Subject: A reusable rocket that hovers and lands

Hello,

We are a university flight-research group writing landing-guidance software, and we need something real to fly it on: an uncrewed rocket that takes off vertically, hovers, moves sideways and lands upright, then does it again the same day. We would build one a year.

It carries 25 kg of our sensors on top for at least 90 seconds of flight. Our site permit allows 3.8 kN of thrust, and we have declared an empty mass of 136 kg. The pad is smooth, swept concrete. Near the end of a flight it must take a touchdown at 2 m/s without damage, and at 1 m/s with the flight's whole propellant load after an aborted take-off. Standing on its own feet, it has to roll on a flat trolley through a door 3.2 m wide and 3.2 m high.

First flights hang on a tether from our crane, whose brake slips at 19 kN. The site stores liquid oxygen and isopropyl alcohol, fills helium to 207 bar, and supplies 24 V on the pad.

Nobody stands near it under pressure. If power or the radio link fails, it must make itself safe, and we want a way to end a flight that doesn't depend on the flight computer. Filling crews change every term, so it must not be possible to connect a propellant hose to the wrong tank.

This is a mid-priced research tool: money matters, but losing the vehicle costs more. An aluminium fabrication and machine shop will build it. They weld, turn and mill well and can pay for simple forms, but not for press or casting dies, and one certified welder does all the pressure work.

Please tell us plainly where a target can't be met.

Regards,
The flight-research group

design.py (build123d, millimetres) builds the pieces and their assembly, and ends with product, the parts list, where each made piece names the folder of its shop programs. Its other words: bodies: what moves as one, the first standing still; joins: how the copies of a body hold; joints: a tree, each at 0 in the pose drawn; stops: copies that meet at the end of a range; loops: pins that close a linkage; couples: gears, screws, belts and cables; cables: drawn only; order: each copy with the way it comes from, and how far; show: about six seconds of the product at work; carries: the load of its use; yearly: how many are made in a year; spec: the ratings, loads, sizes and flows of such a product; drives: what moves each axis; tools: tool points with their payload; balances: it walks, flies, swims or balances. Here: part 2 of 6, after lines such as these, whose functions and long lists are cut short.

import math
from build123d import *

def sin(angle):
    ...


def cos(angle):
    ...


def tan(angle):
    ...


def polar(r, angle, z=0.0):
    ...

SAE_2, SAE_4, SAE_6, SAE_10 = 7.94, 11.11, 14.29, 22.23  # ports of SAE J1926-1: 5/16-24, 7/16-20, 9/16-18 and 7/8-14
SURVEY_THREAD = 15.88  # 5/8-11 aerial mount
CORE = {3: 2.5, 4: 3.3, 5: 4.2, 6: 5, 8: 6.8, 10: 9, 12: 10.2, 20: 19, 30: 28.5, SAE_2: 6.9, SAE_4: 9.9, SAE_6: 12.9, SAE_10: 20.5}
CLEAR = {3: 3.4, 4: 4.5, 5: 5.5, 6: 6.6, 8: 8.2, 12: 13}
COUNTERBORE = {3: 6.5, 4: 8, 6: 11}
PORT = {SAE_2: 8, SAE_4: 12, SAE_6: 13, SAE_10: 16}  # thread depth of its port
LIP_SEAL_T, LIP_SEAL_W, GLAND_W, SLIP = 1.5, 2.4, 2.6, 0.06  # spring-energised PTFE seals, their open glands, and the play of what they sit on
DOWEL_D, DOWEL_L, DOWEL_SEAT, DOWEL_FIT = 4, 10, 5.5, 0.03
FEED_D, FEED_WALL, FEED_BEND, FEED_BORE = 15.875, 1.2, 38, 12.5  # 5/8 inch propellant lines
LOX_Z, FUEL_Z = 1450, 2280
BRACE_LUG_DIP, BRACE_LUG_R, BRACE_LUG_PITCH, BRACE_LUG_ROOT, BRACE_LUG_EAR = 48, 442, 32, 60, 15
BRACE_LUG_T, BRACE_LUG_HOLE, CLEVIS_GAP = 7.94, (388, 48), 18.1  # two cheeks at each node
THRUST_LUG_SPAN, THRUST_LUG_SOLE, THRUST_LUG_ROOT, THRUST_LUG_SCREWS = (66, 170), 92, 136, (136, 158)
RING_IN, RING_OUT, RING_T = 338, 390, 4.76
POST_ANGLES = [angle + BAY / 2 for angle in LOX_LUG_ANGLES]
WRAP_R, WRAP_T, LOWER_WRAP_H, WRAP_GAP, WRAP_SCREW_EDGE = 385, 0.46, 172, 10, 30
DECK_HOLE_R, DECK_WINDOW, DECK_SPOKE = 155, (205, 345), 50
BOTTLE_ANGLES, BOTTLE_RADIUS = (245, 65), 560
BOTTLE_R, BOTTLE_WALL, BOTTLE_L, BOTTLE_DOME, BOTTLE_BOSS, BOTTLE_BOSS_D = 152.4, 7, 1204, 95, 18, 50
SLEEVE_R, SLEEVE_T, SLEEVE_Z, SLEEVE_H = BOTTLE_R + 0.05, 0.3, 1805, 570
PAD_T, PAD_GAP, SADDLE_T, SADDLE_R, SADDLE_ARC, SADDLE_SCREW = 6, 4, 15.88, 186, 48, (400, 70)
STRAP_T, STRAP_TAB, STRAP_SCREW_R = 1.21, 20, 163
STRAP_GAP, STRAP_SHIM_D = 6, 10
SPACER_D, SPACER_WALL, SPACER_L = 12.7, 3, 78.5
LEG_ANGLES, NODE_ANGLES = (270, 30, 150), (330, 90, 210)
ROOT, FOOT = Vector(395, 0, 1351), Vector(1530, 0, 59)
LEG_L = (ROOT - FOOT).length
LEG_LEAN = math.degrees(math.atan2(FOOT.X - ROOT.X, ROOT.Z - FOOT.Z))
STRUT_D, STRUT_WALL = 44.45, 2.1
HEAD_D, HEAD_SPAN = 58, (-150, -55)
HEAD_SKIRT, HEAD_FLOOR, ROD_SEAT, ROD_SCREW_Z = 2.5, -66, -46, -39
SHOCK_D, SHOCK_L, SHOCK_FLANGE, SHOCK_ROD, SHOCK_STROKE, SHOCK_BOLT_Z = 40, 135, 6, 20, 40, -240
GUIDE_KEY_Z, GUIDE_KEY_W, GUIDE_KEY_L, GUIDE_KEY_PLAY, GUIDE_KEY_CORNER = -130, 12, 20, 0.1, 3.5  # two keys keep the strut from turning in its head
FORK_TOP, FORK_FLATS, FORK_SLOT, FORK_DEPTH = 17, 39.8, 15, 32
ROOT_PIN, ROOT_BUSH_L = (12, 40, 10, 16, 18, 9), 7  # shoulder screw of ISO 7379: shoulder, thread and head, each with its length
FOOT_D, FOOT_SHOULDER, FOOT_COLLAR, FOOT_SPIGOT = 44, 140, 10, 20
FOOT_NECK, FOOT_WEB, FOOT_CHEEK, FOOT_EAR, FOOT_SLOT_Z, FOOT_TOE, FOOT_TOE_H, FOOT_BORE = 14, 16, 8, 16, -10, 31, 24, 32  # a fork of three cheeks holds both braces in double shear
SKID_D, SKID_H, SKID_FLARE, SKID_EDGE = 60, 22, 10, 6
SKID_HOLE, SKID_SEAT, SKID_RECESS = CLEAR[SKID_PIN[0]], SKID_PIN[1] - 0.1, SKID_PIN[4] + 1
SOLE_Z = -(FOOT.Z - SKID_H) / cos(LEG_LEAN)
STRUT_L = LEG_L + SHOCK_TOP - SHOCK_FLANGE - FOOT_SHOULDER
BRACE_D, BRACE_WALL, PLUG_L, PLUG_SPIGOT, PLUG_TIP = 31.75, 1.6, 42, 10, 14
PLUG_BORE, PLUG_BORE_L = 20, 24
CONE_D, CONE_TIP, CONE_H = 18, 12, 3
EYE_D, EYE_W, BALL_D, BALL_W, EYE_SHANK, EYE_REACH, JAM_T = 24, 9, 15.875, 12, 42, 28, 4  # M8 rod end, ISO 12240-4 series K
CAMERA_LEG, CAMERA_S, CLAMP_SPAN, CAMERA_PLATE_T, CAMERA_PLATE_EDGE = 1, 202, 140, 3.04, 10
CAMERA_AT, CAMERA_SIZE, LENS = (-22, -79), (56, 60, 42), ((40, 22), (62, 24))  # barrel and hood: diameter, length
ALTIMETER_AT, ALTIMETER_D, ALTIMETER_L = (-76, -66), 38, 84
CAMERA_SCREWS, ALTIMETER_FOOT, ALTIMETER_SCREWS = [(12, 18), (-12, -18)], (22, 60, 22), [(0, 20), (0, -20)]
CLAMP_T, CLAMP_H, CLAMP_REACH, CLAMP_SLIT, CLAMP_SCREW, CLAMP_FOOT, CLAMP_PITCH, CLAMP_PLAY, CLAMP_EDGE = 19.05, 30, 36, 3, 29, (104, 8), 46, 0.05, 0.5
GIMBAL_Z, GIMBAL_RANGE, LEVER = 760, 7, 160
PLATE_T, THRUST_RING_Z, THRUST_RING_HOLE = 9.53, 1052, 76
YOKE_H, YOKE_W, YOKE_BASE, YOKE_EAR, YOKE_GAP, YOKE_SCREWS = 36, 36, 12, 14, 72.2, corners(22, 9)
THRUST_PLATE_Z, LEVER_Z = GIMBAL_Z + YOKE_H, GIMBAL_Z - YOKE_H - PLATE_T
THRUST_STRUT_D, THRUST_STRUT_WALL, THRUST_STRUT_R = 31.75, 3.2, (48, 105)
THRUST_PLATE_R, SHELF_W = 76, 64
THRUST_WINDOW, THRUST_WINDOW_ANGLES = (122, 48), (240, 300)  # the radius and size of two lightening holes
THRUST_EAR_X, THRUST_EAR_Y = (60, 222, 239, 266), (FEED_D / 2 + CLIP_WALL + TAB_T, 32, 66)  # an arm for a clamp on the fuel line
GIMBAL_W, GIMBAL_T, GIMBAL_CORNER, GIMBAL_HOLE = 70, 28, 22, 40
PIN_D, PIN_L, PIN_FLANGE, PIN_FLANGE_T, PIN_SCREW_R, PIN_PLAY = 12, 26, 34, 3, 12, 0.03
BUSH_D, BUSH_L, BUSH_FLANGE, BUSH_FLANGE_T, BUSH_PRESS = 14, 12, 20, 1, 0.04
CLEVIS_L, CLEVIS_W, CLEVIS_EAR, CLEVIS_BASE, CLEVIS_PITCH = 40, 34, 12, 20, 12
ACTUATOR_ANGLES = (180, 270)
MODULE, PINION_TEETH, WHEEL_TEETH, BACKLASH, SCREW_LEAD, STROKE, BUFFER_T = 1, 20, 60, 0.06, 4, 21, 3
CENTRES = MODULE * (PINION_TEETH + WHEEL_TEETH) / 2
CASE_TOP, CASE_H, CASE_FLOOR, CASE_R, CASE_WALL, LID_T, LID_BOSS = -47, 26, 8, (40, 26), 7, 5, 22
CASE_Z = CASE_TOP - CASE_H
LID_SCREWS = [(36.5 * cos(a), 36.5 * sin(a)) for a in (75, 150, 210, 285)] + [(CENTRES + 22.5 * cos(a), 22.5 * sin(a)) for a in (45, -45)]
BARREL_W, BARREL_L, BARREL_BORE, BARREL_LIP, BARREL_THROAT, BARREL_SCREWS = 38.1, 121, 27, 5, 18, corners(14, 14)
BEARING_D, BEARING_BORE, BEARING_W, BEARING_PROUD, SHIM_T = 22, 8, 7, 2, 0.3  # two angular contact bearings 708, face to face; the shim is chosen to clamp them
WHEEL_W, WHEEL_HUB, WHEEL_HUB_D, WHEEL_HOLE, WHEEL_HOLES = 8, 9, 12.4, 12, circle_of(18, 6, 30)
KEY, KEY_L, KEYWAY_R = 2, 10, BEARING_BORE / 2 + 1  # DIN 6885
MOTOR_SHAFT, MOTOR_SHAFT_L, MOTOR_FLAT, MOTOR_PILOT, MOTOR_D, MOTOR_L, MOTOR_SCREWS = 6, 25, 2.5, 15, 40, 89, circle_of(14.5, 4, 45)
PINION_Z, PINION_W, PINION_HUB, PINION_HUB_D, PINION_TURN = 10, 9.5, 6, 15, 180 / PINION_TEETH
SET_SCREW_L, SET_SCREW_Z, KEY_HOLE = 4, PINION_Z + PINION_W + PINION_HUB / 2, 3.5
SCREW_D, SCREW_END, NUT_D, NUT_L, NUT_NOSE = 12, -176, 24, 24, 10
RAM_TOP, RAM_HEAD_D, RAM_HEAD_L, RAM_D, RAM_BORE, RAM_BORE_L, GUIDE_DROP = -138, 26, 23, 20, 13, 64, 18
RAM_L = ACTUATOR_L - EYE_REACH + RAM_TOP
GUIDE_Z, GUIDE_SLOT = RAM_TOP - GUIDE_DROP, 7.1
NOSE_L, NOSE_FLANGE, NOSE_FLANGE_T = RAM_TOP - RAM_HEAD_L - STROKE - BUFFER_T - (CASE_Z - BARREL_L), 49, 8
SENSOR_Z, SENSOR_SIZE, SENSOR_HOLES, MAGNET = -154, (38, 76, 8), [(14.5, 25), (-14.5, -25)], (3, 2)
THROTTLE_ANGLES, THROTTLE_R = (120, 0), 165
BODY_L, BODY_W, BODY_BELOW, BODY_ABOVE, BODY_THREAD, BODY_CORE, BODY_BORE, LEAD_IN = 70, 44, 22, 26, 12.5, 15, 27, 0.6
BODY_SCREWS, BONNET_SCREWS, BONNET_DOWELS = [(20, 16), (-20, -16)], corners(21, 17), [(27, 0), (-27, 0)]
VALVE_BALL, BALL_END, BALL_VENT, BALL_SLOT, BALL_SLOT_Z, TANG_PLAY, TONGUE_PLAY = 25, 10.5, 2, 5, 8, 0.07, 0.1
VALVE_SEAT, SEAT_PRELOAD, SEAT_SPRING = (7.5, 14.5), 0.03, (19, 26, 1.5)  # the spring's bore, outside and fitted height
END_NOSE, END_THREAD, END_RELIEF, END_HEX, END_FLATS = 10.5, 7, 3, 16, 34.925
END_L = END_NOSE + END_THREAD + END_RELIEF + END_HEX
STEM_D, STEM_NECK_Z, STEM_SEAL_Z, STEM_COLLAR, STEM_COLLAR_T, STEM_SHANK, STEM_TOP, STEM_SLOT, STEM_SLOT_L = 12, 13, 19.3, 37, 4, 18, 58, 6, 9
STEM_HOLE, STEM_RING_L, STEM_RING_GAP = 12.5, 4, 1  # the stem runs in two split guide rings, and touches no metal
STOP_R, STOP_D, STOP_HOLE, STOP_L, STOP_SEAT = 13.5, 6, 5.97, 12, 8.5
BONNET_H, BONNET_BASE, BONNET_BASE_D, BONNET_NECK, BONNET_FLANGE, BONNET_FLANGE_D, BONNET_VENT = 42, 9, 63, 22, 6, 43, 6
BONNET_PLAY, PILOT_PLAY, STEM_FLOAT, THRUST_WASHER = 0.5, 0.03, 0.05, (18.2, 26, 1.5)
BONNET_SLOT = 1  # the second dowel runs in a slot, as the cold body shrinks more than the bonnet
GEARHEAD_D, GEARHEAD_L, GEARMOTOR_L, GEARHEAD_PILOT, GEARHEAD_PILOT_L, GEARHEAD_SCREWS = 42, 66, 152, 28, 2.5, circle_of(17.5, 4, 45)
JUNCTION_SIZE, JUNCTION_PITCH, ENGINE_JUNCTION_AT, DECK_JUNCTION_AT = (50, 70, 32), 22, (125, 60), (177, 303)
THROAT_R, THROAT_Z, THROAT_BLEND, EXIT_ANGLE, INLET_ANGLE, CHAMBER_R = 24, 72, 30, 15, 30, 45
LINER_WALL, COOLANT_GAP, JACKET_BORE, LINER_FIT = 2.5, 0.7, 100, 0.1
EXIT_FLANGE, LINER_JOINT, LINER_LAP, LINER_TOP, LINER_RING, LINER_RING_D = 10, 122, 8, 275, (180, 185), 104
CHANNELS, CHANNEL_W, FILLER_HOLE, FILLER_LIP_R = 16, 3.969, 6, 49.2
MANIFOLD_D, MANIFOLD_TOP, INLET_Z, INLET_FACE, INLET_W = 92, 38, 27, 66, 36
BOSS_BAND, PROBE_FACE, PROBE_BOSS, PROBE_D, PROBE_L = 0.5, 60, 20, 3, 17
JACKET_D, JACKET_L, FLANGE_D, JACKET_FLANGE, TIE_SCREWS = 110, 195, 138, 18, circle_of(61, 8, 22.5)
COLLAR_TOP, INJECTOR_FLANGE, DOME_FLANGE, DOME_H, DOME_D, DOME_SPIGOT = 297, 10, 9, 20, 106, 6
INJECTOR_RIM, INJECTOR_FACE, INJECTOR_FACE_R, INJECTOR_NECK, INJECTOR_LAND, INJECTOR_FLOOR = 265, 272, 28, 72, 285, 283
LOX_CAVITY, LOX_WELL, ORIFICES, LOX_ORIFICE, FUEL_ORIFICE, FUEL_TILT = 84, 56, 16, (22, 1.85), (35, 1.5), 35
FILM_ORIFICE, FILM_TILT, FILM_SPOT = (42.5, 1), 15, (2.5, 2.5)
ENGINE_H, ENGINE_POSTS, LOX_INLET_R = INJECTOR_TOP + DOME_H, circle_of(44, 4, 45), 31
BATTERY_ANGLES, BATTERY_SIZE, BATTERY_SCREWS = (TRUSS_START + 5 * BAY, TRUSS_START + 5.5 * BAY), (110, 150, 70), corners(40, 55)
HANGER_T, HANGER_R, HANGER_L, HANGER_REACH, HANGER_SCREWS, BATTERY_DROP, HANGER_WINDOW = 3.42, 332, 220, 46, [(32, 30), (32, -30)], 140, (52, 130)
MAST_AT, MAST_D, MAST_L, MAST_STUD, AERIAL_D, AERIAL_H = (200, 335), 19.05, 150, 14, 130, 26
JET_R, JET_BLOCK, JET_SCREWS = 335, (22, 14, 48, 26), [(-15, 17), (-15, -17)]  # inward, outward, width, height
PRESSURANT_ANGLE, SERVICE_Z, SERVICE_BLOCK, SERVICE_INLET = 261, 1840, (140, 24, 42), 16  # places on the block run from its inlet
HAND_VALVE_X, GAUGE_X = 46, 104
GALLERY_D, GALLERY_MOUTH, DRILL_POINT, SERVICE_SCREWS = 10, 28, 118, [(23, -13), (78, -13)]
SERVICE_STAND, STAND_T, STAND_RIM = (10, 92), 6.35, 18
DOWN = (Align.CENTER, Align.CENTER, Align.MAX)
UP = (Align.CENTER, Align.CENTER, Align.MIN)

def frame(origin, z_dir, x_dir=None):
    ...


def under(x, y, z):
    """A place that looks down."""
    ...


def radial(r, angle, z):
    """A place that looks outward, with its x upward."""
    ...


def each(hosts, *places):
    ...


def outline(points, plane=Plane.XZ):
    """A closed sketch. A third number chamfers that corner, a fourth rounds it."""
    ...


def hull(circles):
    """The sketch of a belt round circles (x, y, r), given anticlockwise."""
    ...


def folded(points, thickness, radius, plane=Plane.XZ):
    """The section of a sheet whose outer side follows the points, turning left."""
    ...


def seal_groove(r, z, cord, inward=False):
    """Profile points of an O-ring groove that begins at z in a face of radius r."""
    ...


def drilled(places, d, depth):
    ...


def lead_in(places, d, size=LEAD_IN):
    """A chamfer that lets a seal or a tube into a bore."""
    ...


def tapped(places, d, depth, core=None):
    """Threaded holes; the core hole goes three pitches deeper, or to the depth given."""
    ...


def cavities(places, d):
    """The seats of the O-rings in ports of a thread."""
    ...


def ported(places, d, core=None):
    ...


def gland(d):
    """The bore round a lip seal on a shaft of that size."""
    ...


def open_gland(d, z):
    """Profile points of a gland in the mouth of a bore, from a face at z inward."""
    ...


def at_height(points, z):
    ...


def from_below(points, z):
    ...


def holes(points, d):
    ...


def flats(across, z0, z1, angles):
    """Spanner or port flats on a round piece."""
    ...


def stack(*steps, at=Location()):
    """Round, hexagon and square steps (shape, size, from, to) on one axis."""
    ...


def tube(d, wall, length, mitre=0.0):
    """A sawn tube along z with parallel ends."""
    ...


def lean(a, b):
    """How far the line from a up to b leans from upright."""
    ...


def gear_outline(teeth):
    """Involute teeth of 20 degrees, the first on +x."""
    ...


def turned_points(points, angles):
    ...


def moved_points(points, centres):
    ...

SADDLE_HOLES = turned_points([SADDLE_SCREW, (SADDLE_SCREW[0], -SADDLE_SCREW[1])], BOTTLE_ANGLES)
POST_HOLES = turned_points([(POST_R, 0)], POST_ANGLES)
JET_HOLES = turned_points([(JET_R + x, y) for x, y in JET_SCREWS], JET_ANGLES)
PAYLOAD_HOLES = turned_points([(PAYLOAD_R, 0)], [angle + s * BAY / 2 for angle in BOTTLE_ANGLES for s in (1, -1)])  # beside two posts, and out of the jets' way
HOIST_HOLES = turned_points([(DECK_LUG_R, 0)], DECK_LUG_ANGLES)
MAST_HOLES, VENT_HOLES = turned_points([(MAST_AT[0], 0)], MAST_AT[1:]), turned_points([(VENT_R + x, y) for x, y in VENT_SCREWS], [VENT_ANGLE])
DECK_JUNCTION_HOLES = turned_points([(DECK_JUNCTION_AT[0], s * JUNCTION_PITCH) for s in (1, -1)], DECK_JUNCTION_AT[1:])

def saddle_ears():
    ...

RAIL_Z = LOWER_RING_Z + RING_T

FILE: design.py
def make_deck():
    with BuildPart() as deck:
        with BuildSketch(mode=Mode.PRIVATE) as windows:
            Circle(DECK_WINDOW[1])
            Circle(DECK_WINDOW[0], mode=Mode.SUBTRACT)
            for angle in POST_ANGLES[:2]:
                Rectangle(2 * RING_OUT, DECK_SPOKE, rotation=angle, mode=Mode.SUBTRACT)
            fillet(windows.vertices(), 25)
        with BuildSketch():
            Circle(RING_OUT)
            saddle_ears()
            add(windows.sketch, mode=Mode.SUBTRACT)
            Circle(DECK_HOLE_R, mode=Mode.SUBTRACT)
            holes(POST_HOLES + SADDLE_HOLES + MAST_HOLES, CLEAR[6])
            holes(PAYLOAD_HOLES, CLEAR[6])  # for the payload's M6 bolts
            holes(DECK_JUNCTION_HOLES, CLEAR[5])
            holes(HOIST_HOLES, CLEAR[12])
        extrude(amount=RING_T)
        drilled(at_height(JET_HOLES, RING_T), 4, RING_T)  # M4
    return deck.part


def strap_screw_places(lift=0):
    """On the two ends of a saddle or that far off them, about the bottle's axis."""
    return [frame(polar(STRAP_SCREW_R, 180 + s * SADDLE_ARC, SADDLE_T / 2), polar(s, 270 + s * SADDLE_ARC)) * Pos(0, 0, lift) for s in (1, -1)]


def arc_section(inner, outer):
    return outline([(-inner, 0), (-inner, SADDLE_T), (-outer, SADDLE_T), (-outer, 0)], Plane.XZ.rotated((0, 0, -SADDLE_ARC)))


def make_saddle():
    with BuildPart() as saddle:
        revolve(arc_section(BOTTLE_R + PAD_GAP, SADDLE_R), Axis.Z, 2 * SADDLE_ARC)
        drilled([Pos(-BOTTLE_RADIUS, 0, SADDLE_T)], 2 * (WRAP_R + 3), SADDLE_T)
        drilled([Pos(SADDLE_SCREW[0] - BOTTLE_RADIUS, s * SADDLE_SCREW[1], SADDLE_T) for s in (1, -1)], 6, SADDLE_T)  # M6
        tapped(strap_screw_places(), 5, 16)
    return saddle.part


PAD_R = BOTTLE_R + PAD_GAP - PAD_T


def make_saddle_pad():
    """Sponge, drawn free: the strap draws the bottle a third of the way into it."""
    with BuildPart() as pad:
        revolve(arc_section(PAD_R, PAD_R + PAD_T), Axis.Z, 2 * SADDLE_ARC)
    return pad.part


STRAP_BEND = 2
STRAP_FLAT = 2.5  # a straight between the hoop and each tab


def make_bottle_strap():
    """A hoop round the bottle, with a tab bent out at each end. The tabs stand on shims, which are peeled until the screws draw the hoop tight on its own bottle."""
    end = 180 - SADDLE_ARC - math.degrees(math.atan((STRAP_FLAT + STRAP_BEND + STRAP_T + STRAP_GAP) / BOTTLE_R))
    with BuildPart() as strap:
        with BuildSketch():
            with BuildLine():
                CenterArc((0, 0), BOTTLE_R + STRAP_T / 2, -end, 2 * end)
                for s in (1, -1):
                    tab = polar(1, s * (180 - SADDLE_ARC))
                    across = polar(STRAP_GAP + STRAP_T / 2, s * (90 - SADDLE_ARC))
                    start, way = polar(BOTTLE_R + STRAP_T / 2, s * end), polar(1, s * (end + 90))
                    knee = start + way * ((across - start).dot(across) / way.dot(across))
                    FilletPolyline(start, knee, knee + tab * STRAP_TAB, radius=STRAP_BEND + STRAP_T / 2)
            trace(line_width=STRAP_T)
        extrude(amount=SADDLE_T, dir=(0, 0, 1))
        drilled(strap_screw_places(STRAP_GAP + 2), CLEAR[5], 4)
    return strap.part


def make_bottle_sleeve():
    """A scuff guard: it shows any knock that the fibre wrap has taken on the side where the crew works."""
    return tube(2 * (SLEEVE_R + SLEEVE_T), SLEEVE_T, SLEEVE_H)


def make_spacer():
    return tube(SPACER_D, SPACER_WALL, SPACER_L)


def make_battery_hanger():
    with BuildPart() as hanger:
        extrude(folded([(HANGER_REACH, 0), (0, 0), (0, -HANGER_L)], HANGER_T, 6), BATTERY_SIZE[0] / 2, both=True)
        drilled(at_height(HANGER_SCREWS, 0), CLEAR[5], HANGER_T)
        drilled([frame((HANGER_T, y, z - BATTERY_DROP), (1, 0, 0)) for y, z in BATTERY_SCREWS], CLEAR[5], HANGER_T)
        with BuildSketch(Plane.YZ), Locations((0, 10 - BATTERY_DROP)):
            RectangleRounded(*HANGER_WINDOW, 15)
        extrude(amount=HANGER_T, mode=Mode.SUBTRACT)
    return hanger.part


SERVICE_PORTS = {"inlet": Pos(0, 0, SERVICE_BLOCK[2] / 2), **{name: under(x, 0, -SERVICE_BLOCK[2] / 2) for name, x in (("outlet", 0), ("vent", HAND_VALVE_X), ("gauge", GAUGE_X))},
                 "plug": radial(SERVICE_BLOCK[0] - SERVICE_INLET, 0, 0)}
SERVICE_SCREW_PLACES = [frame((x, -SERVICE_BLOCK[1] / 2, z), (0, -1, 0)) for x, z in SERVICE_SCREWS]


def make_service_block():
    """The helium goes straight through to the tank; a plugged gallery leads to the hand vent and the gauge."""
    length, _, height = SERVICE_BLOCK
    inlet, outlet, vent, gauge, plug = SERVICE_PORTS.values()
    with BuildPart() as block:
        with Locations((length / 2 - SERVICE_INLET, 0, 0)):
            Box(*SERVICE_BLOCK)
        drilled([plug], GALLERY_D, length - SERVICE_INLET)
        ported([plug], SAE_6, GALLERY_MOUTH)
        with Locations(plug * Pos(0, 0, -GALLERY_MOUTH)):
            Cone(0, CORE[SAE_6] / 2, CORE[SAE_6] / 2 / tan(DRILL_POINT / 2), align=DOWN, mode=Mode.SUBTRACT)
        ported([inlet, outlet, vent], SAE_6, height / 2)
        ported([gauge], SAE_4, height / 2)
        drilled(SERVICE_SCREW_PLACES, CLEAR[5], SERVICE_BLOCK[1])
    return block.part


def make_service_stand():
    """It is welded upright on the lower ring. It is drawn about the block's inlet."""
    (left, right), foot, top = SERVICE_STAND, RAIL_Z - SERVICE_Z, SERVICE_BLOCK[2] / 2 - 8
    with BuildPart() as stand:
        with BuildSketch():
            add(outline([(left, foot), (right, foot), (right, top, 0, 8), (left, top, 0, 8)], Plane.XY))
            add(outline([(x, z, 0, 12) for x, z in ((left + STAND_RIM, foot + STAND_RIM), (right - STAND_RIM, foot + STAND_RIM), (right - STAND_RIM, -top - STAND_RIM), (left + STAND_RIM, -top - STAND_RIM))], Plane.XY), mode=Mode.SUBTRACT)
        extrude(amount=STAND_T, dir=(0, 0, 1))
        drilled(at_height(SERVICE_SCREWS, STAND_T), 5, STAND_T)  # M5
    return stand.part


def make_aerial_mast():
    with BuildPart() as mast:
        relief, stud = SURVEY_THREAD / 2 - 1.7, SURVEY_THREAD / 2
        revolve(outline([(0, 0), (MAST_D / 2, 0, 0.5), (MAST_D / 2, MAST_L), (relief, MAST_L), (relief, MAST_L + 4), (stud, MAST_L + 4), (stud, MAST_L + MAST_STUD, 1.5), (0, MAST_L + MAST_STUD)]), Axis.Z)
        tapped([under(0, 0, 0)], 6, 14)
    return mast.part


def make_jet_block():
    inward, outward, width, height = JET_BLOCK
    with BuildPart() as block:
        with BuildSketch():
            with Locations(((outward - inward) / 2, 0)):
                RectangleRounded(inward + outward, width, 3)
            holes(JET_SCREWS, CLEAR[4])
        extrude(amount=height)
        ported([radial(width / 2, a, height / 2) for a in (90, 270)], SAE_6, width / 2)
        ported([radial(inward, 180, height / 2)], SAE_6, inward - 2)
    return block.part


# ---------------------------------------------------------------- Legs
def make_main_strut():
    with BuildPart() as strut:
        add(tube(STRUT_D, STRUT_WALL, STRUT_L))
        drilled([radial(STRUT_D / 2, 0, LEG_L + SHOCK_BOLT_Z - FOOT_SHOULDER)], CLEAR[8], STRUT_D)
        drilled([radial(STRUT_D / 2, 0, LEG_L + GUIDE_KEY_Z - FOOT_SHOULDER)], CLEAR[6], STRUT_D)
    return strut.part


def make_strut_head():
    """A fork over the leg lug, a socket for the shock absorber's rod, and a skirt that keeps grit off the rod and guides the strut's keys; the origin is the fork's pin."""
    bottom, top = HEAD_SPAN
    skirt = HEAD_D / 2 - HEAD_SKIRT
    with BuildPart() as head:
        revolve(outline([(skirt, bottom, 0.5), (HEAD_D / 2, bottom, 0.5), (HEAD_D / 2, top), (FOOT_D / 2, top + 12), (FOOT_D / 2, FORK_TOP, 8), (0, FORK_TOP), (0, HEAD_FLOOR), (skirt, HEAD_FLOOR)]), Axis.Z)
        drilled([under(0, 0, HEAD_FLOOR)], SHOCK_ROD, ROD_SEAT - HEAD_FLOOR)
        drilled([Pos(0, 0, FORK_TOP)], COUNTERBORE[6], FORK_TOP - ROD_SCREW_Z)
        drilled([Pos(0, 0, ROD_SCREW_Z)], CLEAR[6], ROD_SCREW_Z - ROD_SEAT)
        flats(FORK_FLATS, -FORK_DEPTH, FORK_TOP, (90, 270))
        with Locations((0, 0, -FORK_DEPTH)):
            Box(HEAD_D, FORK_SLOT, FORK_DEPTH + FORK_TOP, align=UP, mode=Mode.SUBTRACT)
        drilled([radial(HEAD_D / 2, 90, 0)], ROOT_PIN[0], HEAD_D)
        with BuildSketch(Plane.YZ), Locations((0, GUIDE_KEY_Z + SHOCK_STROKE / 2)):
            RectangleRounded(GUIDE_KEY_W + GUIDE_KEY_PLAY, SHOCK_STROKE + GUIDE_KEY_L + 2 * GUIDE_KEY_CORNER, GUIDE_KEY_CORNER)
        extrude(amount=HEAD_D, both=True, mode=Mode.SUBTRACT)
    return head.part


GUIDE_KEY_H = (HEAD_D - STRUT_D) / 2


def make_guide_key():
    """A saddle on the strut, which runs along x; it slides in a slot of the head."""
    with BuildPart() as key:
        Box(GUIDE_KEY_L, GUIDE_KEY_W, 2 * GUIDE_KEY_H)
        with Locations((0, 0, -STRUT_D / 2)):
            Cylinder(STRUT_D / 2, 2 * GUIDE_KEY_L, rotation=(0, 90, 0), mode=Mode.SUBTRACT)
        drilled([Pos(0, 0, GUIDE_KEY_H)], CLEAR[6], 2 * GUIDE_KEY_H)
    return key.part


SOLE = frame((0, 0, SOLE_Z), (-sin(LEG_LEAN), 0, -cos(LEG_LEAN)), (cos(LEG_LEAN), 0, -sin(LEG_LEAN))) * Pos(SKID_H * tan(LEG_LEAN), 0)  # the skid meets the ground on the strut's axis
FOOT_W = FOOT_WEB + 2 * (CLEVIS_GAP + FOOT_CHEEK)
FOOT_TIP, FOOT_NECK_TOP = SOLE_Z - FOOT_TOE * tan(LEG_LEAN), FOOT_SHOULDER - FOOT_COLLAR
FOOT_BLANK_D, FOOT_BLANK_TOP = 80, 30


def make_foot():
    """A plug in the main strut, a neck that passes between the braces, a fork for their eyes and a level sole; the origin is the braces' bolt."""
    spigot, top, r = STRUT_D / 2 - STRUT_WALL - 0.1, FOOT_SHOULDER + FOOT_SPIGOT, FOOT_D / 2
    web, cheek, wide, flare = FOOT_WEB / 2, FOOT_WEB / 2 + CLEVIS_GAP, FOOT_W / 2, FOOT_NECK_TOP - 14
    front = [(r, FOOT_TIP), (r, -46, 0, 10), (wide, -24, 0, 10), (wide, FOOT_EAR), (cheek, FOOT_EAR), (cheek, FOOT_SLOT_Z - CLEVIS_GAP / 2, 0, 8), (web, FOOT_SLOT_Z - CLEVIS_GAP / 2, 0, 8), (web, FOOT_EAR),
             (FOOT_NECK / 2, FOOT_BLANK_TOP), (FOOT_NECK / 2, flare, 0, 12), (r + 1, FOOT_NECK_TOP), (r + 1, top)]
    side = [(-FOOT_EAR, FOOT_TIP), (FOOT_TOE, FOOT_TIP), (FOOT_TOE, FOOT_TIP + FOOT_TOE_H), (FOOT_EAR, -FOOT_EAR, 0, 20), (FOOT_EAR, flare, 0, 12), (r + 1, FOOT_NECK_TOP), (r + 1, top), (-r - 1, top), (-r - 1, FOOT_NECK_TOP), (-FOOT_EAR, flare, 0, 12)]
    with BuildPart() as foot:
        revolve(outline([(0, FOOT_TIP), (FOOT_BLANK_D / 2, FOOT_TIP), (FOOT_BLANK_D / 2, FOOT_BLANK_TOP), (r, FOOT_BLANK_TOP), (r, FOOT_SHOULDER), (spigot, FOOT_SHOULDER), (spigot, top, 1), (0, top)]), Axis.Z)
        drilled([Pos(0, 0, top)], FOOT_BORE, FOOT_SPIGOT)
        extrude(outline(front + [(-y, *rest) for y, *rest in front[::-1]], Plane.YZ), FOOT_W, both=True, mode=Mode.INTERSECT)
        extrude(outline(side), FOOT_W, both=True, mode=Mode.INTERSECT)
        split(bisect_by=Plane(SOLE), keep=Keep.BOTTOM)
        drilled([radial(wide, 90, 0)], CLEAR[8], FOOT_W)
        tapped([SOLE], 6, 13)
    return foot.part


def make_skid():
    """Drawn upside down. It lets the foot slide outward as the leg gives, and sideways in a drift."""
    hole, sunk = SKID_HOLE / 2, SKID_RECESS / 2
    with BuildPart() as skid:
        revolve(outline([(hole, 0), (FOOT_D / 2, 0), (SKID_D / 2, SKID_FLARE), (SKID_D / 2, SKID_H, 0, SKID_EDGE), (sunk, SKID_H), (sunk, SKID_SEAT), (hole, SKID_SEAT)]), Axis.Z)
    return skid.part


BRACE_LUG = Pos(0, 0, LOX_Z) * Rot(0, BRACE_LUG_DIP, 0)
NODE_BALLS = [BRACE_LUG * Pos(BRACE_LUG_R, s * BRACE_LUG_PITCH, 0) for s in (1, -1)]
FOOT_BALLS = [frame(FOOT + Vector(0, s * (FOOT_WEB + CLEVIS_GAP) / 2, 0), (0, -s, 0)) for s in (-1, 1)]
BRACE_ENDS = [(low, Rot(0, 0, s * 60) * high) for s, low, high in zip((-1, 1), FOOT_BALLS, NODE_BALLS)]
BRACE_SPAN = (BRACE_ENDS[0][1].position - BRACE_ENDS[0][0].position).length
BRACE_L = BRACE_SPAN - 2 * (EYE_REACH + PLUG_L)


def make_brace():
    return tube(BRACE_D, BRACE_WALL, BRACE_L)


def make_brace_plug():
    spigot, rim = BRACE_D / 2 - BRACE_WALL - 0.1, BRACE_D / 2 - 0.2
    with BuildPart() as plug:
        revolve(outline([(0, 0), (0, -PLUG_L - PLUG_SPIGOT), (spigot, -PLUG_L - PLUG_SPIGOT, 0.5), (spigot, -PLUG_L), (rim, -PLUG_L), (rim, 4 - PLUG_L), (PLUG_TIP / 2, 0)]), Axis.Z)
        tapped([Location()], 8, 17, PLUG_L + PLUG_SPIGOT)
        drilled([under(0, 0, -PLUG_L - PLUG_SPIGOT)], PLUG_BORE, PLUG_BORE_L)
    return plug.part


def make_cone_spacer():
    with BuildPart() as cone:
        revolve(outline([(CLEAR[8] / 2, 0), (CONE_D / 2, 0), (CONE_D / 2, 1), (CONE_TIP / 2, CONE_H), (CLEAR[8] / 2, CONE_H)]), Axis.Z)
    return cone.part


CLAMP_SCREW_PLACE = frame((CLAMP_SCREW, CLAMP_H, CLAMP_T / 2), (0, 1, 0))
CLAMP_FOOT_PLACES = [frame((s * CLAMP_PITCH, CLAMP_FOOT[1] - CLAMP_H, CLAMP_T / 2), (0, 1, 0)) for s in (1, -1)]


def make_camera_clamp():
    """A slit collar with a foot for the camera."""
    foot, ledge = CLAMP_FOOT[0] / 2, CLAMP_FOOT[1] - CLAMP_H
    with BuildPart() as clamp:
        with BuildSketch():
            add(outline([(-foot, -CLAMP_H), (foot, -CLAMP_H), (foot, ledge), (CLAMP_REACH, ledge, 0, 5), (CLAMP_REACH, CLAMP_H), (-CLAMP_H, CLAMP_H, 0, CLAMP_H - 2), (-CLAMP_H, ledge, 0, 5), (-foot, ledge)], Plane.XY))
            Circle((STRUT_D + CLAMP_PLAY) / 2, mode=Mode.SUBTRACT)
            Rectangle(CLAMP_REACH, CLAMP_SLIT, align=(Align.MIN, Align.CENTER), mode=Mode.SUBTRACT)
        extrude(amount=CLAMP_T)
        lead_in([Pos(0, 0, CLAMP_T), under(0, 0, 0)], STRUT_D + CLAMP_PLAY, CLAMP_EDGE)
        drilled([CLAMP_SCREW_PLACE], CLEAR[5], CLAMP_H)
        tapped([CLAMP_SCREW_PLACE * Pos(0, 0, -CLAMP_H)], 5, 17)
        drilled(CLAMP_FOOT_PLACES, CLEAR[5], CLAMP_FOOT[1])
    return clamp.part


CLAMP_HOLES = turned_points([(s * CLAMP_PITCH, -run) for run in (0, CLAMP_SPAN) for s in (1, -1)], [LEG_LEAN])
CAMERA_HOLES = moved_points(CAMERA_SCREWS, [CAMERA_AT]) + moved_points(ALTIMETER_SCREWS, [ALTIMETER_AT])


def make_camera_plate():
    """A bar from clamp to clamp, with a wing for camera and altimeter."""
    wing = [CLAMP_HOLES[0], *CAMERA_HOLES[2:], CAMERA_HOLES[1]]
    with BuildPart() as plate:
        with BuildSketch():
            add(hull([(x, y, CAMERA_PLATE_EDGE) for x, y in wing] + [(*CAMERA_HOLES[0], 2 * CAMERA_PLATE_EDGE)]))
            with Locations(Rot(0, 0, LEG_LEAN) * Pos(0, -CLAMP_SPAN)):
                SlotCenterToCenter(2 * CLAMP_PITCH, 2 * CAMERA_PLATE_EDGE)
                Rectangle(3 * CAMERA_PLATE_EDGE, CLAMP_SPAN, align=(Align.CENTER, Align.MIN))
            holes(CLAMP_HOLES + CAMERA_HOLES, CLEAR[5])
        extrude(amount=CAMERA_PLATE_T)
    return plate.part


# ---------------------------------------------------------------- Thrust mount and gimbal
CLEVIS_HOLES = turned_points([(LEVER + s * CLEVIS_PITCH, 0) for s in (1, -1)], ACTUATOR_ANGLES)
THRUST_HOLES = turned_points([(r, 0) for r in THRUST_LUG_SCREWS], NODE_ANGLES)
THROTTLE_HOLES = turned_points([(THROTTLE_R - y, x) for x, y in BODY_SCREWS], THROTTLE_ANGLES)
ENGINE_JUNCTION_HOLES = turned_points([(ENGINE_JUNCTION_AT[0], s * JUNCTION_PITCH) for s in (1, -1)], ENGINE_JUNCTION_AT[1:])
THRUST_STRUT_ENDS = (Vector(THRUST_STRUT_R[0], 0, THRUST_PLATE_Z + PLATE_T), Vector(THRUST_STRUT_R[1], 0, THRUST_RING_Z))


def make_thrust_ring():
    (root, knee, seat, tip), (face, near, far) = THRUST_EAR_X, THRUST_EAR_Y
    with BuildPart() as ring:
        with BuildSketch():
            add(hull([(LEVER * cos(a), LEVER * sin(a), 26) for a in sorted(NODE_ANGLES + ACTUATOR_ANGLES)]))
            add(outline([(root, near), (knee, near, 0, 10), (seat, face), (tip, face), (tip, near, 0, 6), (root, far)], Plane.XY))
            Circle(THRUST_RING_HOLE, mode=Mode.SUBTRACT)
            holes(turned_points([(THRUST_WINDOW[0], 0)], THRUST_WINDOW_ANGLES), THRUST_WINDOW[1])
        extrude(amount=PLATE_T)
        drilled(at_height(THRUST_HOLES, PLATE_T), CLEAR[6], PLATE_T)
        drilled(at_height(CLEVIS_HOLES, PLATE_T), CLEAR[5], PLATE_T)
    return ring.part


def make_thrust_strut():
    return tube(THRUST_STRUT_D, THRUST_STRUT_WALL, (THRUST_STRUT_ENDS[1] - THRUST_STRUT_ENDS[0]).length, lean(*THRUST_STRUT_ENDS))

def make_thrust_plate():
    """The hub takes the thrust; its three shelves carry the throttles and the ignition box."""
    shelves = [(THROTTLE_R + 28, a) for a in THROTTLE_ANGLES] + [(ENGINE_JUNCTION_AT[0] + 20, ENGINE_JUNCTION_AT[1])]
    with BuildPart() as plate:
        with BuildSketch():
            Circle(THRUST_PLATE_R)
            for reach, angle in shelves:
                with Locations(Rot(0, 0, angle) * Pos(reach / 2, 0)):
                    RectangleRounded(reach, SHELF_W, 10)
            holes(turned_points([(108, 0)], THROTTLE_ANGLES), 36)
        extrude(amount=PLATE_T)
        drilled(at_height(turned_points(YOKE_SCREWS, [90]), PLATE_T), 6, PLATE_T)  # M6
        drilled(at_height(THROTTLE_HOLES + ENGINE_JUNCTION_HOLES, PLATE_T), CLEAR[5], PLATE_T)
    return plate.part


def make_lever_plate():
    """It joins the engine to its yoke, and carries the two actuators' eyes."""
    with BuildPart() as plate:
        with BuildSketch():
            add(hull([(0, 0, 60), *[(LEVER * cos(a), LEVER * sin(a), 24) for a in ACTUATOR_ANGLES]]))
            with Locations(Pos(polar(92, sum(ACTUATOR_ANGLES) / 2)) * Rot(0, 0, -45)):
                SlotOverall(130, 44, mode=Mode.SUBTRACT)
        extrude(amount=PLATE_T)
        drilled(at_height(YOKE_SCREWS, PLATE_T), 6, PLATE_T)  # M6
        drilled(at_height(ENGINE_POSTS, PLATE_T), CLEAR[6], PLATE_T)
        drilled(at_height(CLEVIS_HOLES, PLATE_T), CLEAR[5], PLATE_T)
    return plate.part


YOKE_FACE = YOKE_GAP / 2 + YOKE_EAR
PIN_PLACES = [radial(YOKE_FACE, a, 0) for a in (0, 180)]
PIN_SCREWS = [(0, PIN_SCREW_R), (0, -PIN_SCREW_R)]


def make_yoke():
    """The origin is the gimbal's centre, the pins lie along x and the base below."""
    inner, top = YOKE_GAP / 2, YOKE_W / 2
    with BuildPart() as yoke:
        extrude(outline([(-YOKE_FACE, -YOKE_H, 4), (YOKE_FACE, -YOKE_H, 4), (YOKE_FACE, top), (inner, top), (inner, YOKE_BASE - YOKE_H, 0, 7), (-inner, YOKE_BASE - YOKE_H, 0, 7), (-inner, top), (-YOKE_FACE, top)]), YOKE_W / 2, both=True)
        with BuildSketch(Plane.YZ):
            Circle(YOKE_W / 2)
            Rectangle(YOKE_W, YOKE_H, align=(Align.CENTER, Align.MAX))
        extrude(amount=YOKE_FACE, both=True, mode=Mode.INTERSECT)
        drilled(PIN_PLACES, PIN_D, YOKE_EAR)
        drilled([place * Pos(x, y) for place in PIN_PLACES for x, y in PIN_SCREWS], 4, YOKE_EAR)  # M4
        drilled(from_below(YOKE_SCREWS, -YOKE_H), CLEAR[6], YOKE_BASE)
    return yoke.part


def make_gimbal_ring():
    with BuildPart() as ring:
        with BuildSketch():
            RectangleRounded(GIMBAL_W, GIMBAL_W, GIMBAL_CORNER)
            Circle(GIMBAL_HOLE / 2, mode=Mode.SUBTRACT)
        extrude(amount=GIMBAL_T / 2, both=True)
        drilled([radial(GIMBAL_W / 2, a, 0) for a in (0, 90)], BUSH_D, GIMBAL_W)
    return ring.part


def make_gimbal_pin():
    r = (PIN_D - PIN_PLAY) / 2
    with BuildPart() as pin:
        revolve(outline([(0, -PIN_L), (r, -PIN_L, 0.8), (r, 0), (PIN_FLANGE / 2, 0), (PIN_FLANGE / 2, PIN_FLANGE_T, 0.5), (0, PIN_FLANGE_T)]), Axis.Z)
        drilled(at_height(PIN_SCREWS, PIN_FLANGE_T), CLEAR[4], PIN_FLANGE_T)
    return pin.part


def make_clevis():
    """The origin is the bolt, along y, and the base lies below."""
    with BuildPart() as clevis:
        with BuildSketch(Plane.XZ):
            add(hull([(0, 0, CLEVIS_EAR), *[(s * (CLEVIS_L / 2 - 2), z, 2) for s, z in ((-1, CLEVIS_BASE - YOKE_H), (-1, 2 - YOKE_H), (1, 2 - YOKE_H), (1, CLEVIS_BASE - YOKE_H))]]))
        extrude(amount=CLEVIS_W / 2, both=True)
        with Locations((0, 0, CLEVIS_BASE - YOKE_H)):
            Box(2 * CLEVIS_L, CLEVIS_GAP, YOKE_H, align=UP, mode=Mode.SUBTRACT)
        drilled([radial(CLEVIS_W / 2, 90, 0)], CLEAR[8], CLEVIS_W)
        tapped([under(s * CLEVIS_PITCH, 0, -YOKE_H) for s in (1, -1)], 5, 13)
    return clevis.part


# ---------------------------------------------------------------- Gimbal actuator
def case_outline(inset=0):
    return hull([(0, 0, CASE_R[0] - inset), (CENTRES, 0, CASE_R[1] - inset)])


MOTOR_HOLES = [(CENTRES + x, y) for x, y in MOTOR_SCREWS]
BARREL_SCREW_SEAT, MOTOR_SCREW_SEAT = 3.6, 4.6


def make_gear_case():
    with BuildPart() as case:
        extrude(case_outline(), CASE_H, dir=(0, 0, 1))
        with BuildSketch(Plane.XY.offset(CASE_FLOOR)):
            add(case_outline(CASE_WALL))
        extrude(amount=CASE_H, mode=Mode.SUBTRACT)
        drilled([Pos(0, 0, CASE_FLOOR)], BARREL_THROAT, CASE_FLOOR)
        drilled([under(0, 0, 0)], BEARING_D, BEARING_PROUD + SHIM_T)
        drilled([Pos(CENTRES, 0, CASE_FLOOR)], MOTOR_PILOT, CASE_FLOOR)
        for points, d, seat in ((BARREL_SCREWS, 4, BARREL_SCREW_SEAT), (MOTOR_HOLES, 3, MOTOR_SCREW_SEAT)):
            drilled(at_height(points, CASE_FLOOR), CLEAR[d], CASE_FLOOR)
            drilled(at_height(points, CASE_FLOOR), COUNTERBORE[d], CASE_FLOOR - seat)
        tapped(at_height(LID_SCREWS, CASE_H), 3, 9)
        drilled([radial(CENTRES + CASE_R[1], 0, SET_SCREW_Z)], KEY_HOLE, CASE_WALL + 1)  # for the pinion's set screw and its key; the case breathes here
    return case.part


LID_H = -EYE_REACH - CASE_TOP


def make_gear_lid():
    with BuildPart() as lid:
        extrude(case_outline(), LID_T, dir=(0, 0, 1))
        Cylinder(LID_BOSS / 2, LID_H, align=UP)
        drilled([Pos(0, 0, LID_H)], 8, LID_H)  # M8 for the rod end
        drilled(at_height(LID_SCREWS, LID_T), CLEAR[3], LID_T)
    return lid.part


BEARING_SEAT = 2 * BEARING_W - BEARING_PROUD
SENSOR_PLACE = frame((0, BARREL_W / 2, SENSOR_Z - CASE_Z), (0, 1, 0), (-1, 0, 0))


def make_actuator_barrel():
    """Two bearings above, the ram's bore below, and a slot that keeps the ram from turning. The nut stops on a buffer under the bearings' lip."""
    with BuildPart() as barrel:
        with BuildSketch():
            Rectangle(BARREL_W, BARREL_W)
        extrude(amount=-BARREL_L)
        drilled([Location()], BARREL_THROAT, BARREL_L)
        drilled([Location()], BEARING_D, BEARING_SEAT)
        drilled([under(0, 0, -BARREL_L)], BARREL_BORE, BARREL_L - BEARING_SEAT - BARREL_LIP)
        tapped(at_height(BARREL_SCREWS, 0), 4, 10)
        tapped(from_below(BARREL_SCREWS, -BARREL_L), 4, 7.5)
        with BuildSketch(Plane.XZ.offset(-BARREL_W / 2)):
            with Locations((0, GUIDE_Z - CASE_Z)):
                SlotCenterToCenter(2 * (STROKE + BUFFER_T) + 2, GUIDE_SLOT, rotation=90)
        extrude(amount=BARREL_W / 2, mode=Mode.SUBTRACT)
        tapped([SENSOR_PLACE * Pos(x, y) for x, y in SENSOR_HOLES], 3, 6)
    return barrel.part


def make_ram():
    """The ball nut screws into its head, the lower rod end into its tip."""
    with BuildPart() as ram:
        revolve(outline([(0, 0), (0, -RAM_L), (RAM_D / 2 - 0.02, -RAM_L, 1), (RAM_D / 2 - 0.02, -RAM_HEAD_L), (RAM_HEAD_D / 2, -RAM_HEAD_L, 0.5), (RAM_HEAD_D / 2, 0, 0.5)]), Axis.Z)
        drilled([Location()], RAM_BORE, RAM_BORE_L)
        tapped([Location()], 20, NUT_NOSE + 1.5, NUT_NOSE + 3.5)
        tapped([under(0, 0, -RAM_L)], 8, 17, RAM_L - RAM_BORE_L + 1)
        drilled([radial(RAM_HEAD_D / 2, 90, -GUIDE_DROP)], 4, RAM_HEAD_D / 2)  # M4 for the guide screw
    return ram.part


WIPER_Z = -NOSE_FLANGE_T + 2


def make_ram_bush():
    """It guides the ram, and its spigot carries the buffer for the ram's head."""
    bore, seat = RAM_D / 2 + 0.01, BARREL_BORE / 2 - 0.03
    with BuildPart() as bush:
        revolve(outline([(bore, NOSE_L, 0.5), *seal_groove(bore, WIPER_Z, 2, inward=True)[::-1], (bore, -NOSE_FLANGE_T), (NOSE_FLANGE / 2, -NOSE_FLANGE_T, 1), (NOSE_FLANGE / 2, 0), (seat, 0), (seat, NOSE_L, 0.5)]), Axis.Z)
        flats(BARREL_W, -NOSE_FLANGE_T, 0, (0, 90, 180, 270))
        drilled(at_height(BARREL_SCREWS, 0), CLEAR[4], NOSE_FLANGE_T)
    return bush.part


def make_gear_wheel():
    with BuildPart() as wheel:
        extrude(gear_outline(WHEEL_TEETH), WHEEL_W, dir=(0, 0, 1))
        Cylinder(WHEEL_HUB_D / 2, WHEEL_HUB, align=DOWN)
        drilled([Pos(0, 0, WHEEL_W)], BEARING_BORE, WHEEL_W + WHEEL_HUB)
        drilled(at_height(WHEEL_HOLES, WHEEL_W), WHEEL_HOLE, WHEEL_W)
        with Locations((0, 0, -WHEEL_HUB)):
            Box(KEYWAY_R, KEY, WHEEL_W + WHEEL_HUB, align=(Align.MIN, Align.CENTER, Align.MIN), mode=Mode.SUBTRACT)
    return wheel.part


def make_pinion():
    with BuildPart() as pinion:
        extrude(gear_outline(PINION_TEETH), PINION_W, dir=(0, 0, 1))
        stack(("round", PINION_HUB_D, PINION_W, PINION_W + PINION_HUB))
        drilled([Pos(0, 0, PINION_W + PINION_HUB)], MOTOR_SHAFT, PINION_W + PINION_HUB)
        drilled([radial(PINION_HUB_D / 2, -PINION_TURN, SET_SCREW_Z - PINION_Z)], 3, PINION_HUB_D / 2)  # M3, onto the flat of the motor's shaft
    return pinion.part


# ---------------------------------------------------------------- Throttle
BODY_ENDS = [radial(BODY_L / 2, a, 0) for a in (180, 0)]
STEM_RINGS_Z = (STEM_SEAL_Z + LIP_SEAL_W - GLAND_W - STEM_RING_L, STEM_SEAL_Z + LIP_SEAL_W)


def make_throttle_body():
    """The ends' seals pass under its threads, and seal in the narrower bore behind them. The stem's bore is open at the top, and takes its seal between two guide rings."""
    with BuildPart() as body:
        with BuildSketch(Plane.XY.offset(-BODY_BELOW)):
            RectangleRounded(BODY_L, BODY_W, 3)
        extrude(amount=BODY_BELOW + BODY_ABOVE)
        drilled(BODY_ENDS[:1], BODY_BORE, BODY_L)
        tapped(BODY_ENDS, 30, BODY_THREAD, BODY_CORE)
        lead_in(each(BODY_ENDS, Pos(0, 0, -BODY_CORE)), BODY_BORE)
        drilled([Pos(0, 0, BODY_ABOVE)], STEM_HOLE, BODY_ABOVE)
        drilled([Pos(0, 0, BODY_ABOVE)], gland(STEM_D), BODY_ABOVE - STEM_RINGS_Z[0])
        lead_in([Pos(0, 0, BODY_ABOVE)], gland(STEM_D))
        drilled(at_height(BONNET_DOWELS, BODY_ABOVE), DOWEL_D - DOWEL_FIT, DOWEL_SEAT + 1)
        drilled([Pos(0, STOP_R, BODY_ABOVE)], STOP_HOLE, STOP_SEAT + 1)
        tapped(at_height(BONNET_SCREWS, BODY_ABOVE), 4, 10)
        tapped(from_below(BODY_SCREWS, -BODY_BELOW), 5, 8)
    return body.part


END_TIP = BODY_BORE - 2 * LIP_SEAL_T


def make_throttle_end():
    """It screws into the body and backs a seat. Its seal slides onto the tip."""
    tip, nose, hex_z = (END_TIP - SLIP) / 2, BODY_BORE / 2 - 0.05, END_L - END_HEX
    with BuildPart() as end:
        revolve(outline([(0, 0), (tip, 0, 0.3), (tip, GLAND_W), (nose, GLAND_W), (nose, END_NOSE - 1.5), (15, END_NOSE), (15, hex_z - END_RELIEF), (13.8, hex_z - END_RELIEF), (13.8, hex_z), (0, hex_z)]), Axis.Z)
        stack(("hex", END_FLATS, hex_z, END_L))
        drilled([Pos(0, 0, END_L)], FEED_BORE, END_L)
        ported([Pos(0, 0, END_L)], SAE_10, PORT[SAE_10] + 4)
    return end.part


def ball_seat(back):
    """Drawn free, about the ball's centre: the spring squeezes it onto the ball."""
    with BuildPart() as seat:
        with BuildSketch(Plane.XZ):
            add(outline([(FEED_BORE / 2 + 0.25, VALVE_SEAT[0]), (BODY_BORE / 2 - 0.05, VALVE_SEAT[0]), (BODY_BORE / 2 - 0.05, back), (FEED_BORE / 2 + 0.25, back)], Plane.XY))
            Circle(VALVE_BALL / 2 - SEAT_PRELOAD, mode=Mode.SUBTRACT)
        revolve(axis=Axis.Z)
    return seat.part


def make_throttle_seat():
    """The outlet's seat, which seals. Its back is faced to bring the ball under the stem."""
    return ball_seat(VALVE_SEAT[1])


INLET_SEAT_BACK = VALVE_SEAT[1] - SEAT_SPRING[2]


def make_inlet_seat():
    """It floats on a wave spring, which takes up the tolerances and the PTFE's shrinkage in the cold."""
    return ball_seat(INLET_SEAT_BACK)


def make_throttle_ball():
    """The bore lies along z, the stem's slot on +x; a small hole vents the bore when the valve is shut."""
    with BuildPart() as ball:
        Sphere(VALVE_BALL / 2)
        Cylinder(VALVE_BALL, 2 * BALL_END, mode=Mode.INTERSECT)
        Cylinder(FEED_BORE / 2, VALVE_BALL, mode=Mode.SUBTRACT)
        with Locations((BALL_SLOT_Z, 0, 0)):
            Box(VALVE_BALL, VALVE_BALL, BALL_SLOT + TANG_PLAY, align=(Align.MIN, Align.CENTER, Align.CENTER), mode=Mode.SUBTRACT)
        drilled([radial(VALVE_BALL / 2, 90, 0)], BALL_VENT, VALVE_BALL / 2)
    return ball.part


def make_throttle_stem():
    """Drawn about the ball's centre: a tang below, a collar with the stop slot, a slot for the gearmotor above. Their play is under a degree each way."""
    r, collar = (STEM_D - SLIP) / 2, BODY_ABOVE + STEM_FLOAT
    with BuildPart() as stem:
        revolve(outline([(0, BALL_SLOT_Z + 0.2), (r, BALL_SLOT_Z + 0.2, 0.3), (r, collar), (STEM_COLLAR / 2, collar), (STEM_COLLAR / 2, collar + STEM_COLLAR_T), (STEM_SHANK / 2, collar + STEM_COLLAR_T), (STEM_SHANK / 2, STEM_TOP, 0.5), (0, STEM_TOP)]), Axis.Z)
        flats(BALL_SLOT, BALL_SLOT_Z, STEM_NECK_Z, (90, 270))
        with BuildSketch(Plane.XY.offset(collar)):
            with BuildLine(mode=Mode.PRIVATE):
                quarter = CenterArc((0, 0), STOP_R, 0, 90)
            SlotArc(quarter, STOP_D + 0.2)
        extrude(amount=STEM_COLLAR_T, dir=(0, 0, 1), mode=Mode.SUBTRACT)
        with Locations((0, 0, STEM_TOP)):
            Box(2 * STEM_SHANK, STEM_SLOT + TONGUE_PLAY, STEM_SLOT_L, align=DOWN, mode=Mode.SUBTRACT)
    return stem.part


BONNET_RECESS = STEM_FLOAT + STEM_COLLAR_T + THRUST_WASHER[2] + 0.1


def make_bonnet():
    """A thin-necked spool on two dowels. It keeps the stem in and the gearmotor away from the cold; what the stem leaks leaves by the holes in its base and neck."""
    base, neck, flange, under_flange = BONNET_BASE_D / 2, BONNET_NECK / 2, BONNET_FLANGE_D / 2, BONNET_H - BONNET_FLANGE
    with BuildPart() as bonnet:
        revolve(outline([(0, 0), (base, 0, 0.5), (base, BONNET_BASE), (neck, BONNET_BASE), (neck, under_flange), (flange, under_flange), (flange, BONNET_H, 0.5), (0, BONNET_H)]), Axis.Z)
        flats(BODY_W, 0, BONNET_BASE, (90, 270))
        drilled([under(0, 0, 0)], STEM_SHANK + BONNET_PLAY, BONNET_H)
        drilled([under(0, 0, 0)], STEM_COLLAR + 1, BONNET_RECESS)
        drilled([Pos(0, 0, BONNET_H)], GEARHEAD_PILOT + PILOT_PLAY, GEARHEAD_PILOT_L)
        drilled(at_height(GEARHEAD_SCREWS, BONNET_H), CLEAR[4], BONNET_FLANGE)
        for points, d in ((GEARHEAD_SCREWS, COUNTERBORE[4]), (BONNET_SCREWS, CLEAR[4]), (BONNET_DOWELS[:1], DOWEL_D + DOWEL_FIT)):
            drilled(from_below(points, 0), d, BONNET_BASE)
        with BuildSketch(), Locations(BONNET_DOWELS[1]):
            SlotCenterToCenter(BONNET_SLOT, DOWEL_D + 2 * DOWEL_FIT)
        extrude(amount=BONNET_BASE, mode=Mode.SUBTRACT)
        drilled([radial(neck, 90, BONNET_H / 2)], BONNET_VENT, BONNET_NECK)
    return bonnet.part


# ---------------------------------------------------------------- Engine
LINER_R = (JACKET_BORE - LINER_FIT) / 2
FLOOR_R = CHAMBER_R + LINER_WALL


def nozzle_line(offset, z0):
    """The nozzle's contour from z0 up to the chamber wall, at an offset into the metal."""
    centre, blend = THROAT_R + THROAT_BLEND, THROAT_BLEND - offset
    lower, upper = centre - blend / cos(EXIT_ANGLE), centre - blend / cos(INLET_ANGLE)
    rise = (lower - upper) / (tan(EXIT_ANGLE) + tan(INLET_ANGLE))
    return [(lower + (THROAT_Z - z0) * tan(EXIT_ANGLE), z0), (upper + rise * tan(INLET_ANGLE), THROAT_Z + rise, 0, blend), (CHAMBER_R + offset, THROAT_Z + (CHAMBER_R + offset - upper) / tan(INLET_ANGLE))]


EXIT_SEAL_Z, COLLAR_SEAL_Z = EXIT_FLANGE - 4, LINER_RING[1] + 3  # the exit's ring lies 3 mm from the incoming fuel
LAP_R = CHAMBER_R + LINER_WALL / 2


def make_nozzle_liner():
    top, (root, *waist) = LINER_JOINT + LINER_LAP, nozzle_line(LINER_WALL, EXIT_FLANGE)
    with BuildPart() as liner:
        revolve(outline([(LINER_R, 0, 1), (LINER_R, EXIT_FLANGE), (*root, 0, 3), *waist, (FLOOR_R, LINER_JOINT), (LAP_R - 0.04, LINER_JOINT), (LAP_R - 0.04, top), (CHAMBER_R, top), *nozzle_line(0, 0)[::-1]]), Axis.Z)
    return liner.part


def make_chamber_liner():
    """The fuel rises through its channels; the ring is held between jacket and collar."""
    low, high = LINER_RING
    with BuildPart() as liner:
        revolve(outline([(LAP_R, LINER_JOINT), (LINER_R, LINER_JOINT), (LINER_R, low), (LINER_RING_D / 2 - 0.1, low), (LINER_RING_D / 2 - 0.1, high), (LINER_R, high), (LINER_R, LINER_TOP, 0.5), (CHAMBER_R, LINER_TOP, 0.8), (CHAMBER_R, LINER_JOINT + LINER_LAP), (LAP_R, LINER_JOINT + LINER_LAP)]), Axis.Z)
        with Locations((0, 0, LINER_JOINT)), PolarLocations(FLOOR_R, CHANNELS):
            Box(10, CHANNEL_W, LINER_TOP - LINER_JOINT, align=(Align.MIN, Align.CENTER, Align.MIN), mode=Mode.SUBTRACT)
    return liner.part


FILLER_HOLES = [radial(MANIFOLD_D / 2, a, EXIT_FLANGE + 7) for a in (22.5, 67.5, 112.5, 157.5)]


def make_throat_filler():
    """Two halves fill the waist, and leave a narrow gap in which the fuel runs at over 8 m/s; their lip opens toward the channels."""
    offset = LINER_WALL + COOLANT_GAP
    root, *waist = nozzle_line(offset, EXIT_FLANGE)
    with BuildPart() as filler:
        revolve(outline([(MANIFOLD_D / 2, EXIT_FLANGE), (MANIFOLD_D / 2, MANIFOLD_TOP), (LINER_R, MANIFOLD_TOP), (LINER_R, LINER_JOINT - 0.1), (FILLER_LIP_R, LINER_JOINT - 0.1), *waist[::-1], (*root, 2)]), Axis.Z)
        split(bisect_by=Plane((0, 0.05, 0), z_dir=(0, 1, 0)))
        drilled(FILLER_HOLES, FILLER_HOLE, 12)
        drilled([radial(MANIFOLD_D / 2, 90, INLET_Z)], PROBE_D + 0.2, 12)  # the thermocouple keeps it from turning
    return filler.part


INLET_SPAN = (INLET_Z - INLET_W / 2, INLET_Z + INLET_W / 2)


def make_jacket():
    bore, r, flange_z = JACKET_BORE / 2, JACKET_D / 2, JACKET_L - JACKET_FLANGE
    with BuildPart() as jacket:
        with BuildSketch(Plane.XY.offset(INLET_SPAN[0])) as boss:
            Circle(r + BOSS_BAND)
            Rectangle(INLET_W, INLET_FACE, align=(Align.CENTER, Align.MIN))
            Rectangle(PROBE_FACE, PROBE_BOSS, align=(Align.MIN, Align.CENTER))
            fillet(boss.vertices().filter_by(lambda v: math.hypot(v.X, v.Y) < r + 2 * BOSS_BAND), 5)
            chamfer(boss.vertices().group_by(Axis.Y)[-1], 2)
            Circle(bore + 2, mode=Mode.SUBTRACT)
        extrude(amount=INLET_W)
        revolve(outline([(bore, 0, 0.8), (r, 0, 2), (r, flange_z), (FLANGE_D / 2, flange_z), (FLANGE_D / 2, JACKET_L, 0.5), (r, JACKET_L, 1), (r, LINER_RING[1]), (LINER_RING_D / 2, LINER_RING[1]), (LINER_RING_D / 2, LINER_RING[0]), (bore, LINER_RING[0], 0.5),
                         *seal_groove(bore, EXIT_SEAL_Z, 2, inward=True)[::-1]]), Axis.Z)
        drilled([radial(INLET_FACE, 90, INLET_Z)], SAE_10, INLET_FACE - bore + 4)  # the fuel inlet, 7/8-14
        drilled([radial(PROBE_FACE, 0, INLET_Z)], SAE_2, PROBE_FACE - bore + 1)  # the thermocouple, 5/16-24
        cavities([radial(INLET_FACE, 90, INLET_Z)], SAE_10)
        cavities([radial(PROBE_FACE, 0, INLET_Z)], SAE_2)
        drilled(at_height(TIE_SCREWS, JACKET_L), 6, JACKET_FLANGE)  # M6
    return jacket.part


def make_collar():
    """The injector's flange shuts the gland in its mouth; so near the LOX, the seal is a cryogenic one."""
    r, bore = JACKET_D / 2 - 0.05, JACKET_BORE / 2
    with BuildPart() as collar:
        revolve(outline([(bore, LINER_RING[1]), (r, LINER_RING[1], 0.5), *seal_groove(r, COLLAR_SEAL_Z, 2), (r, COLLAR_TOP, 0.5), *open_gland(JACKET_BORE, COLLAR_TOP)]), Axis.Z)
    return collar.part


FACE_SEAL_Z = INJECTOR_RIM + 4
FUEL_ORIFICES = [frame(polar(FUEL_ORIFICE[0], a, INJECTOR_FACE - (FUEL_ORIFICE[0] - INJECTOR_FACE_R) * tan(FUEL_TILT)), polar(-sin(FUEL_TILT), a, -cos(FUEL_TILT))) for a in (k * 360 / ORIFICES for k in range(ORIFICES))]
FILM_ORIFICES = [frame(polar(FILM_ORIFICE[0], a, INJECTOR_RIM), polar(sin(FILM_TILT), a, -cos(FILM_TILT))) for a in ((k + 0.5) * 360 / ORIFICES for k in range(ORIFICES))]
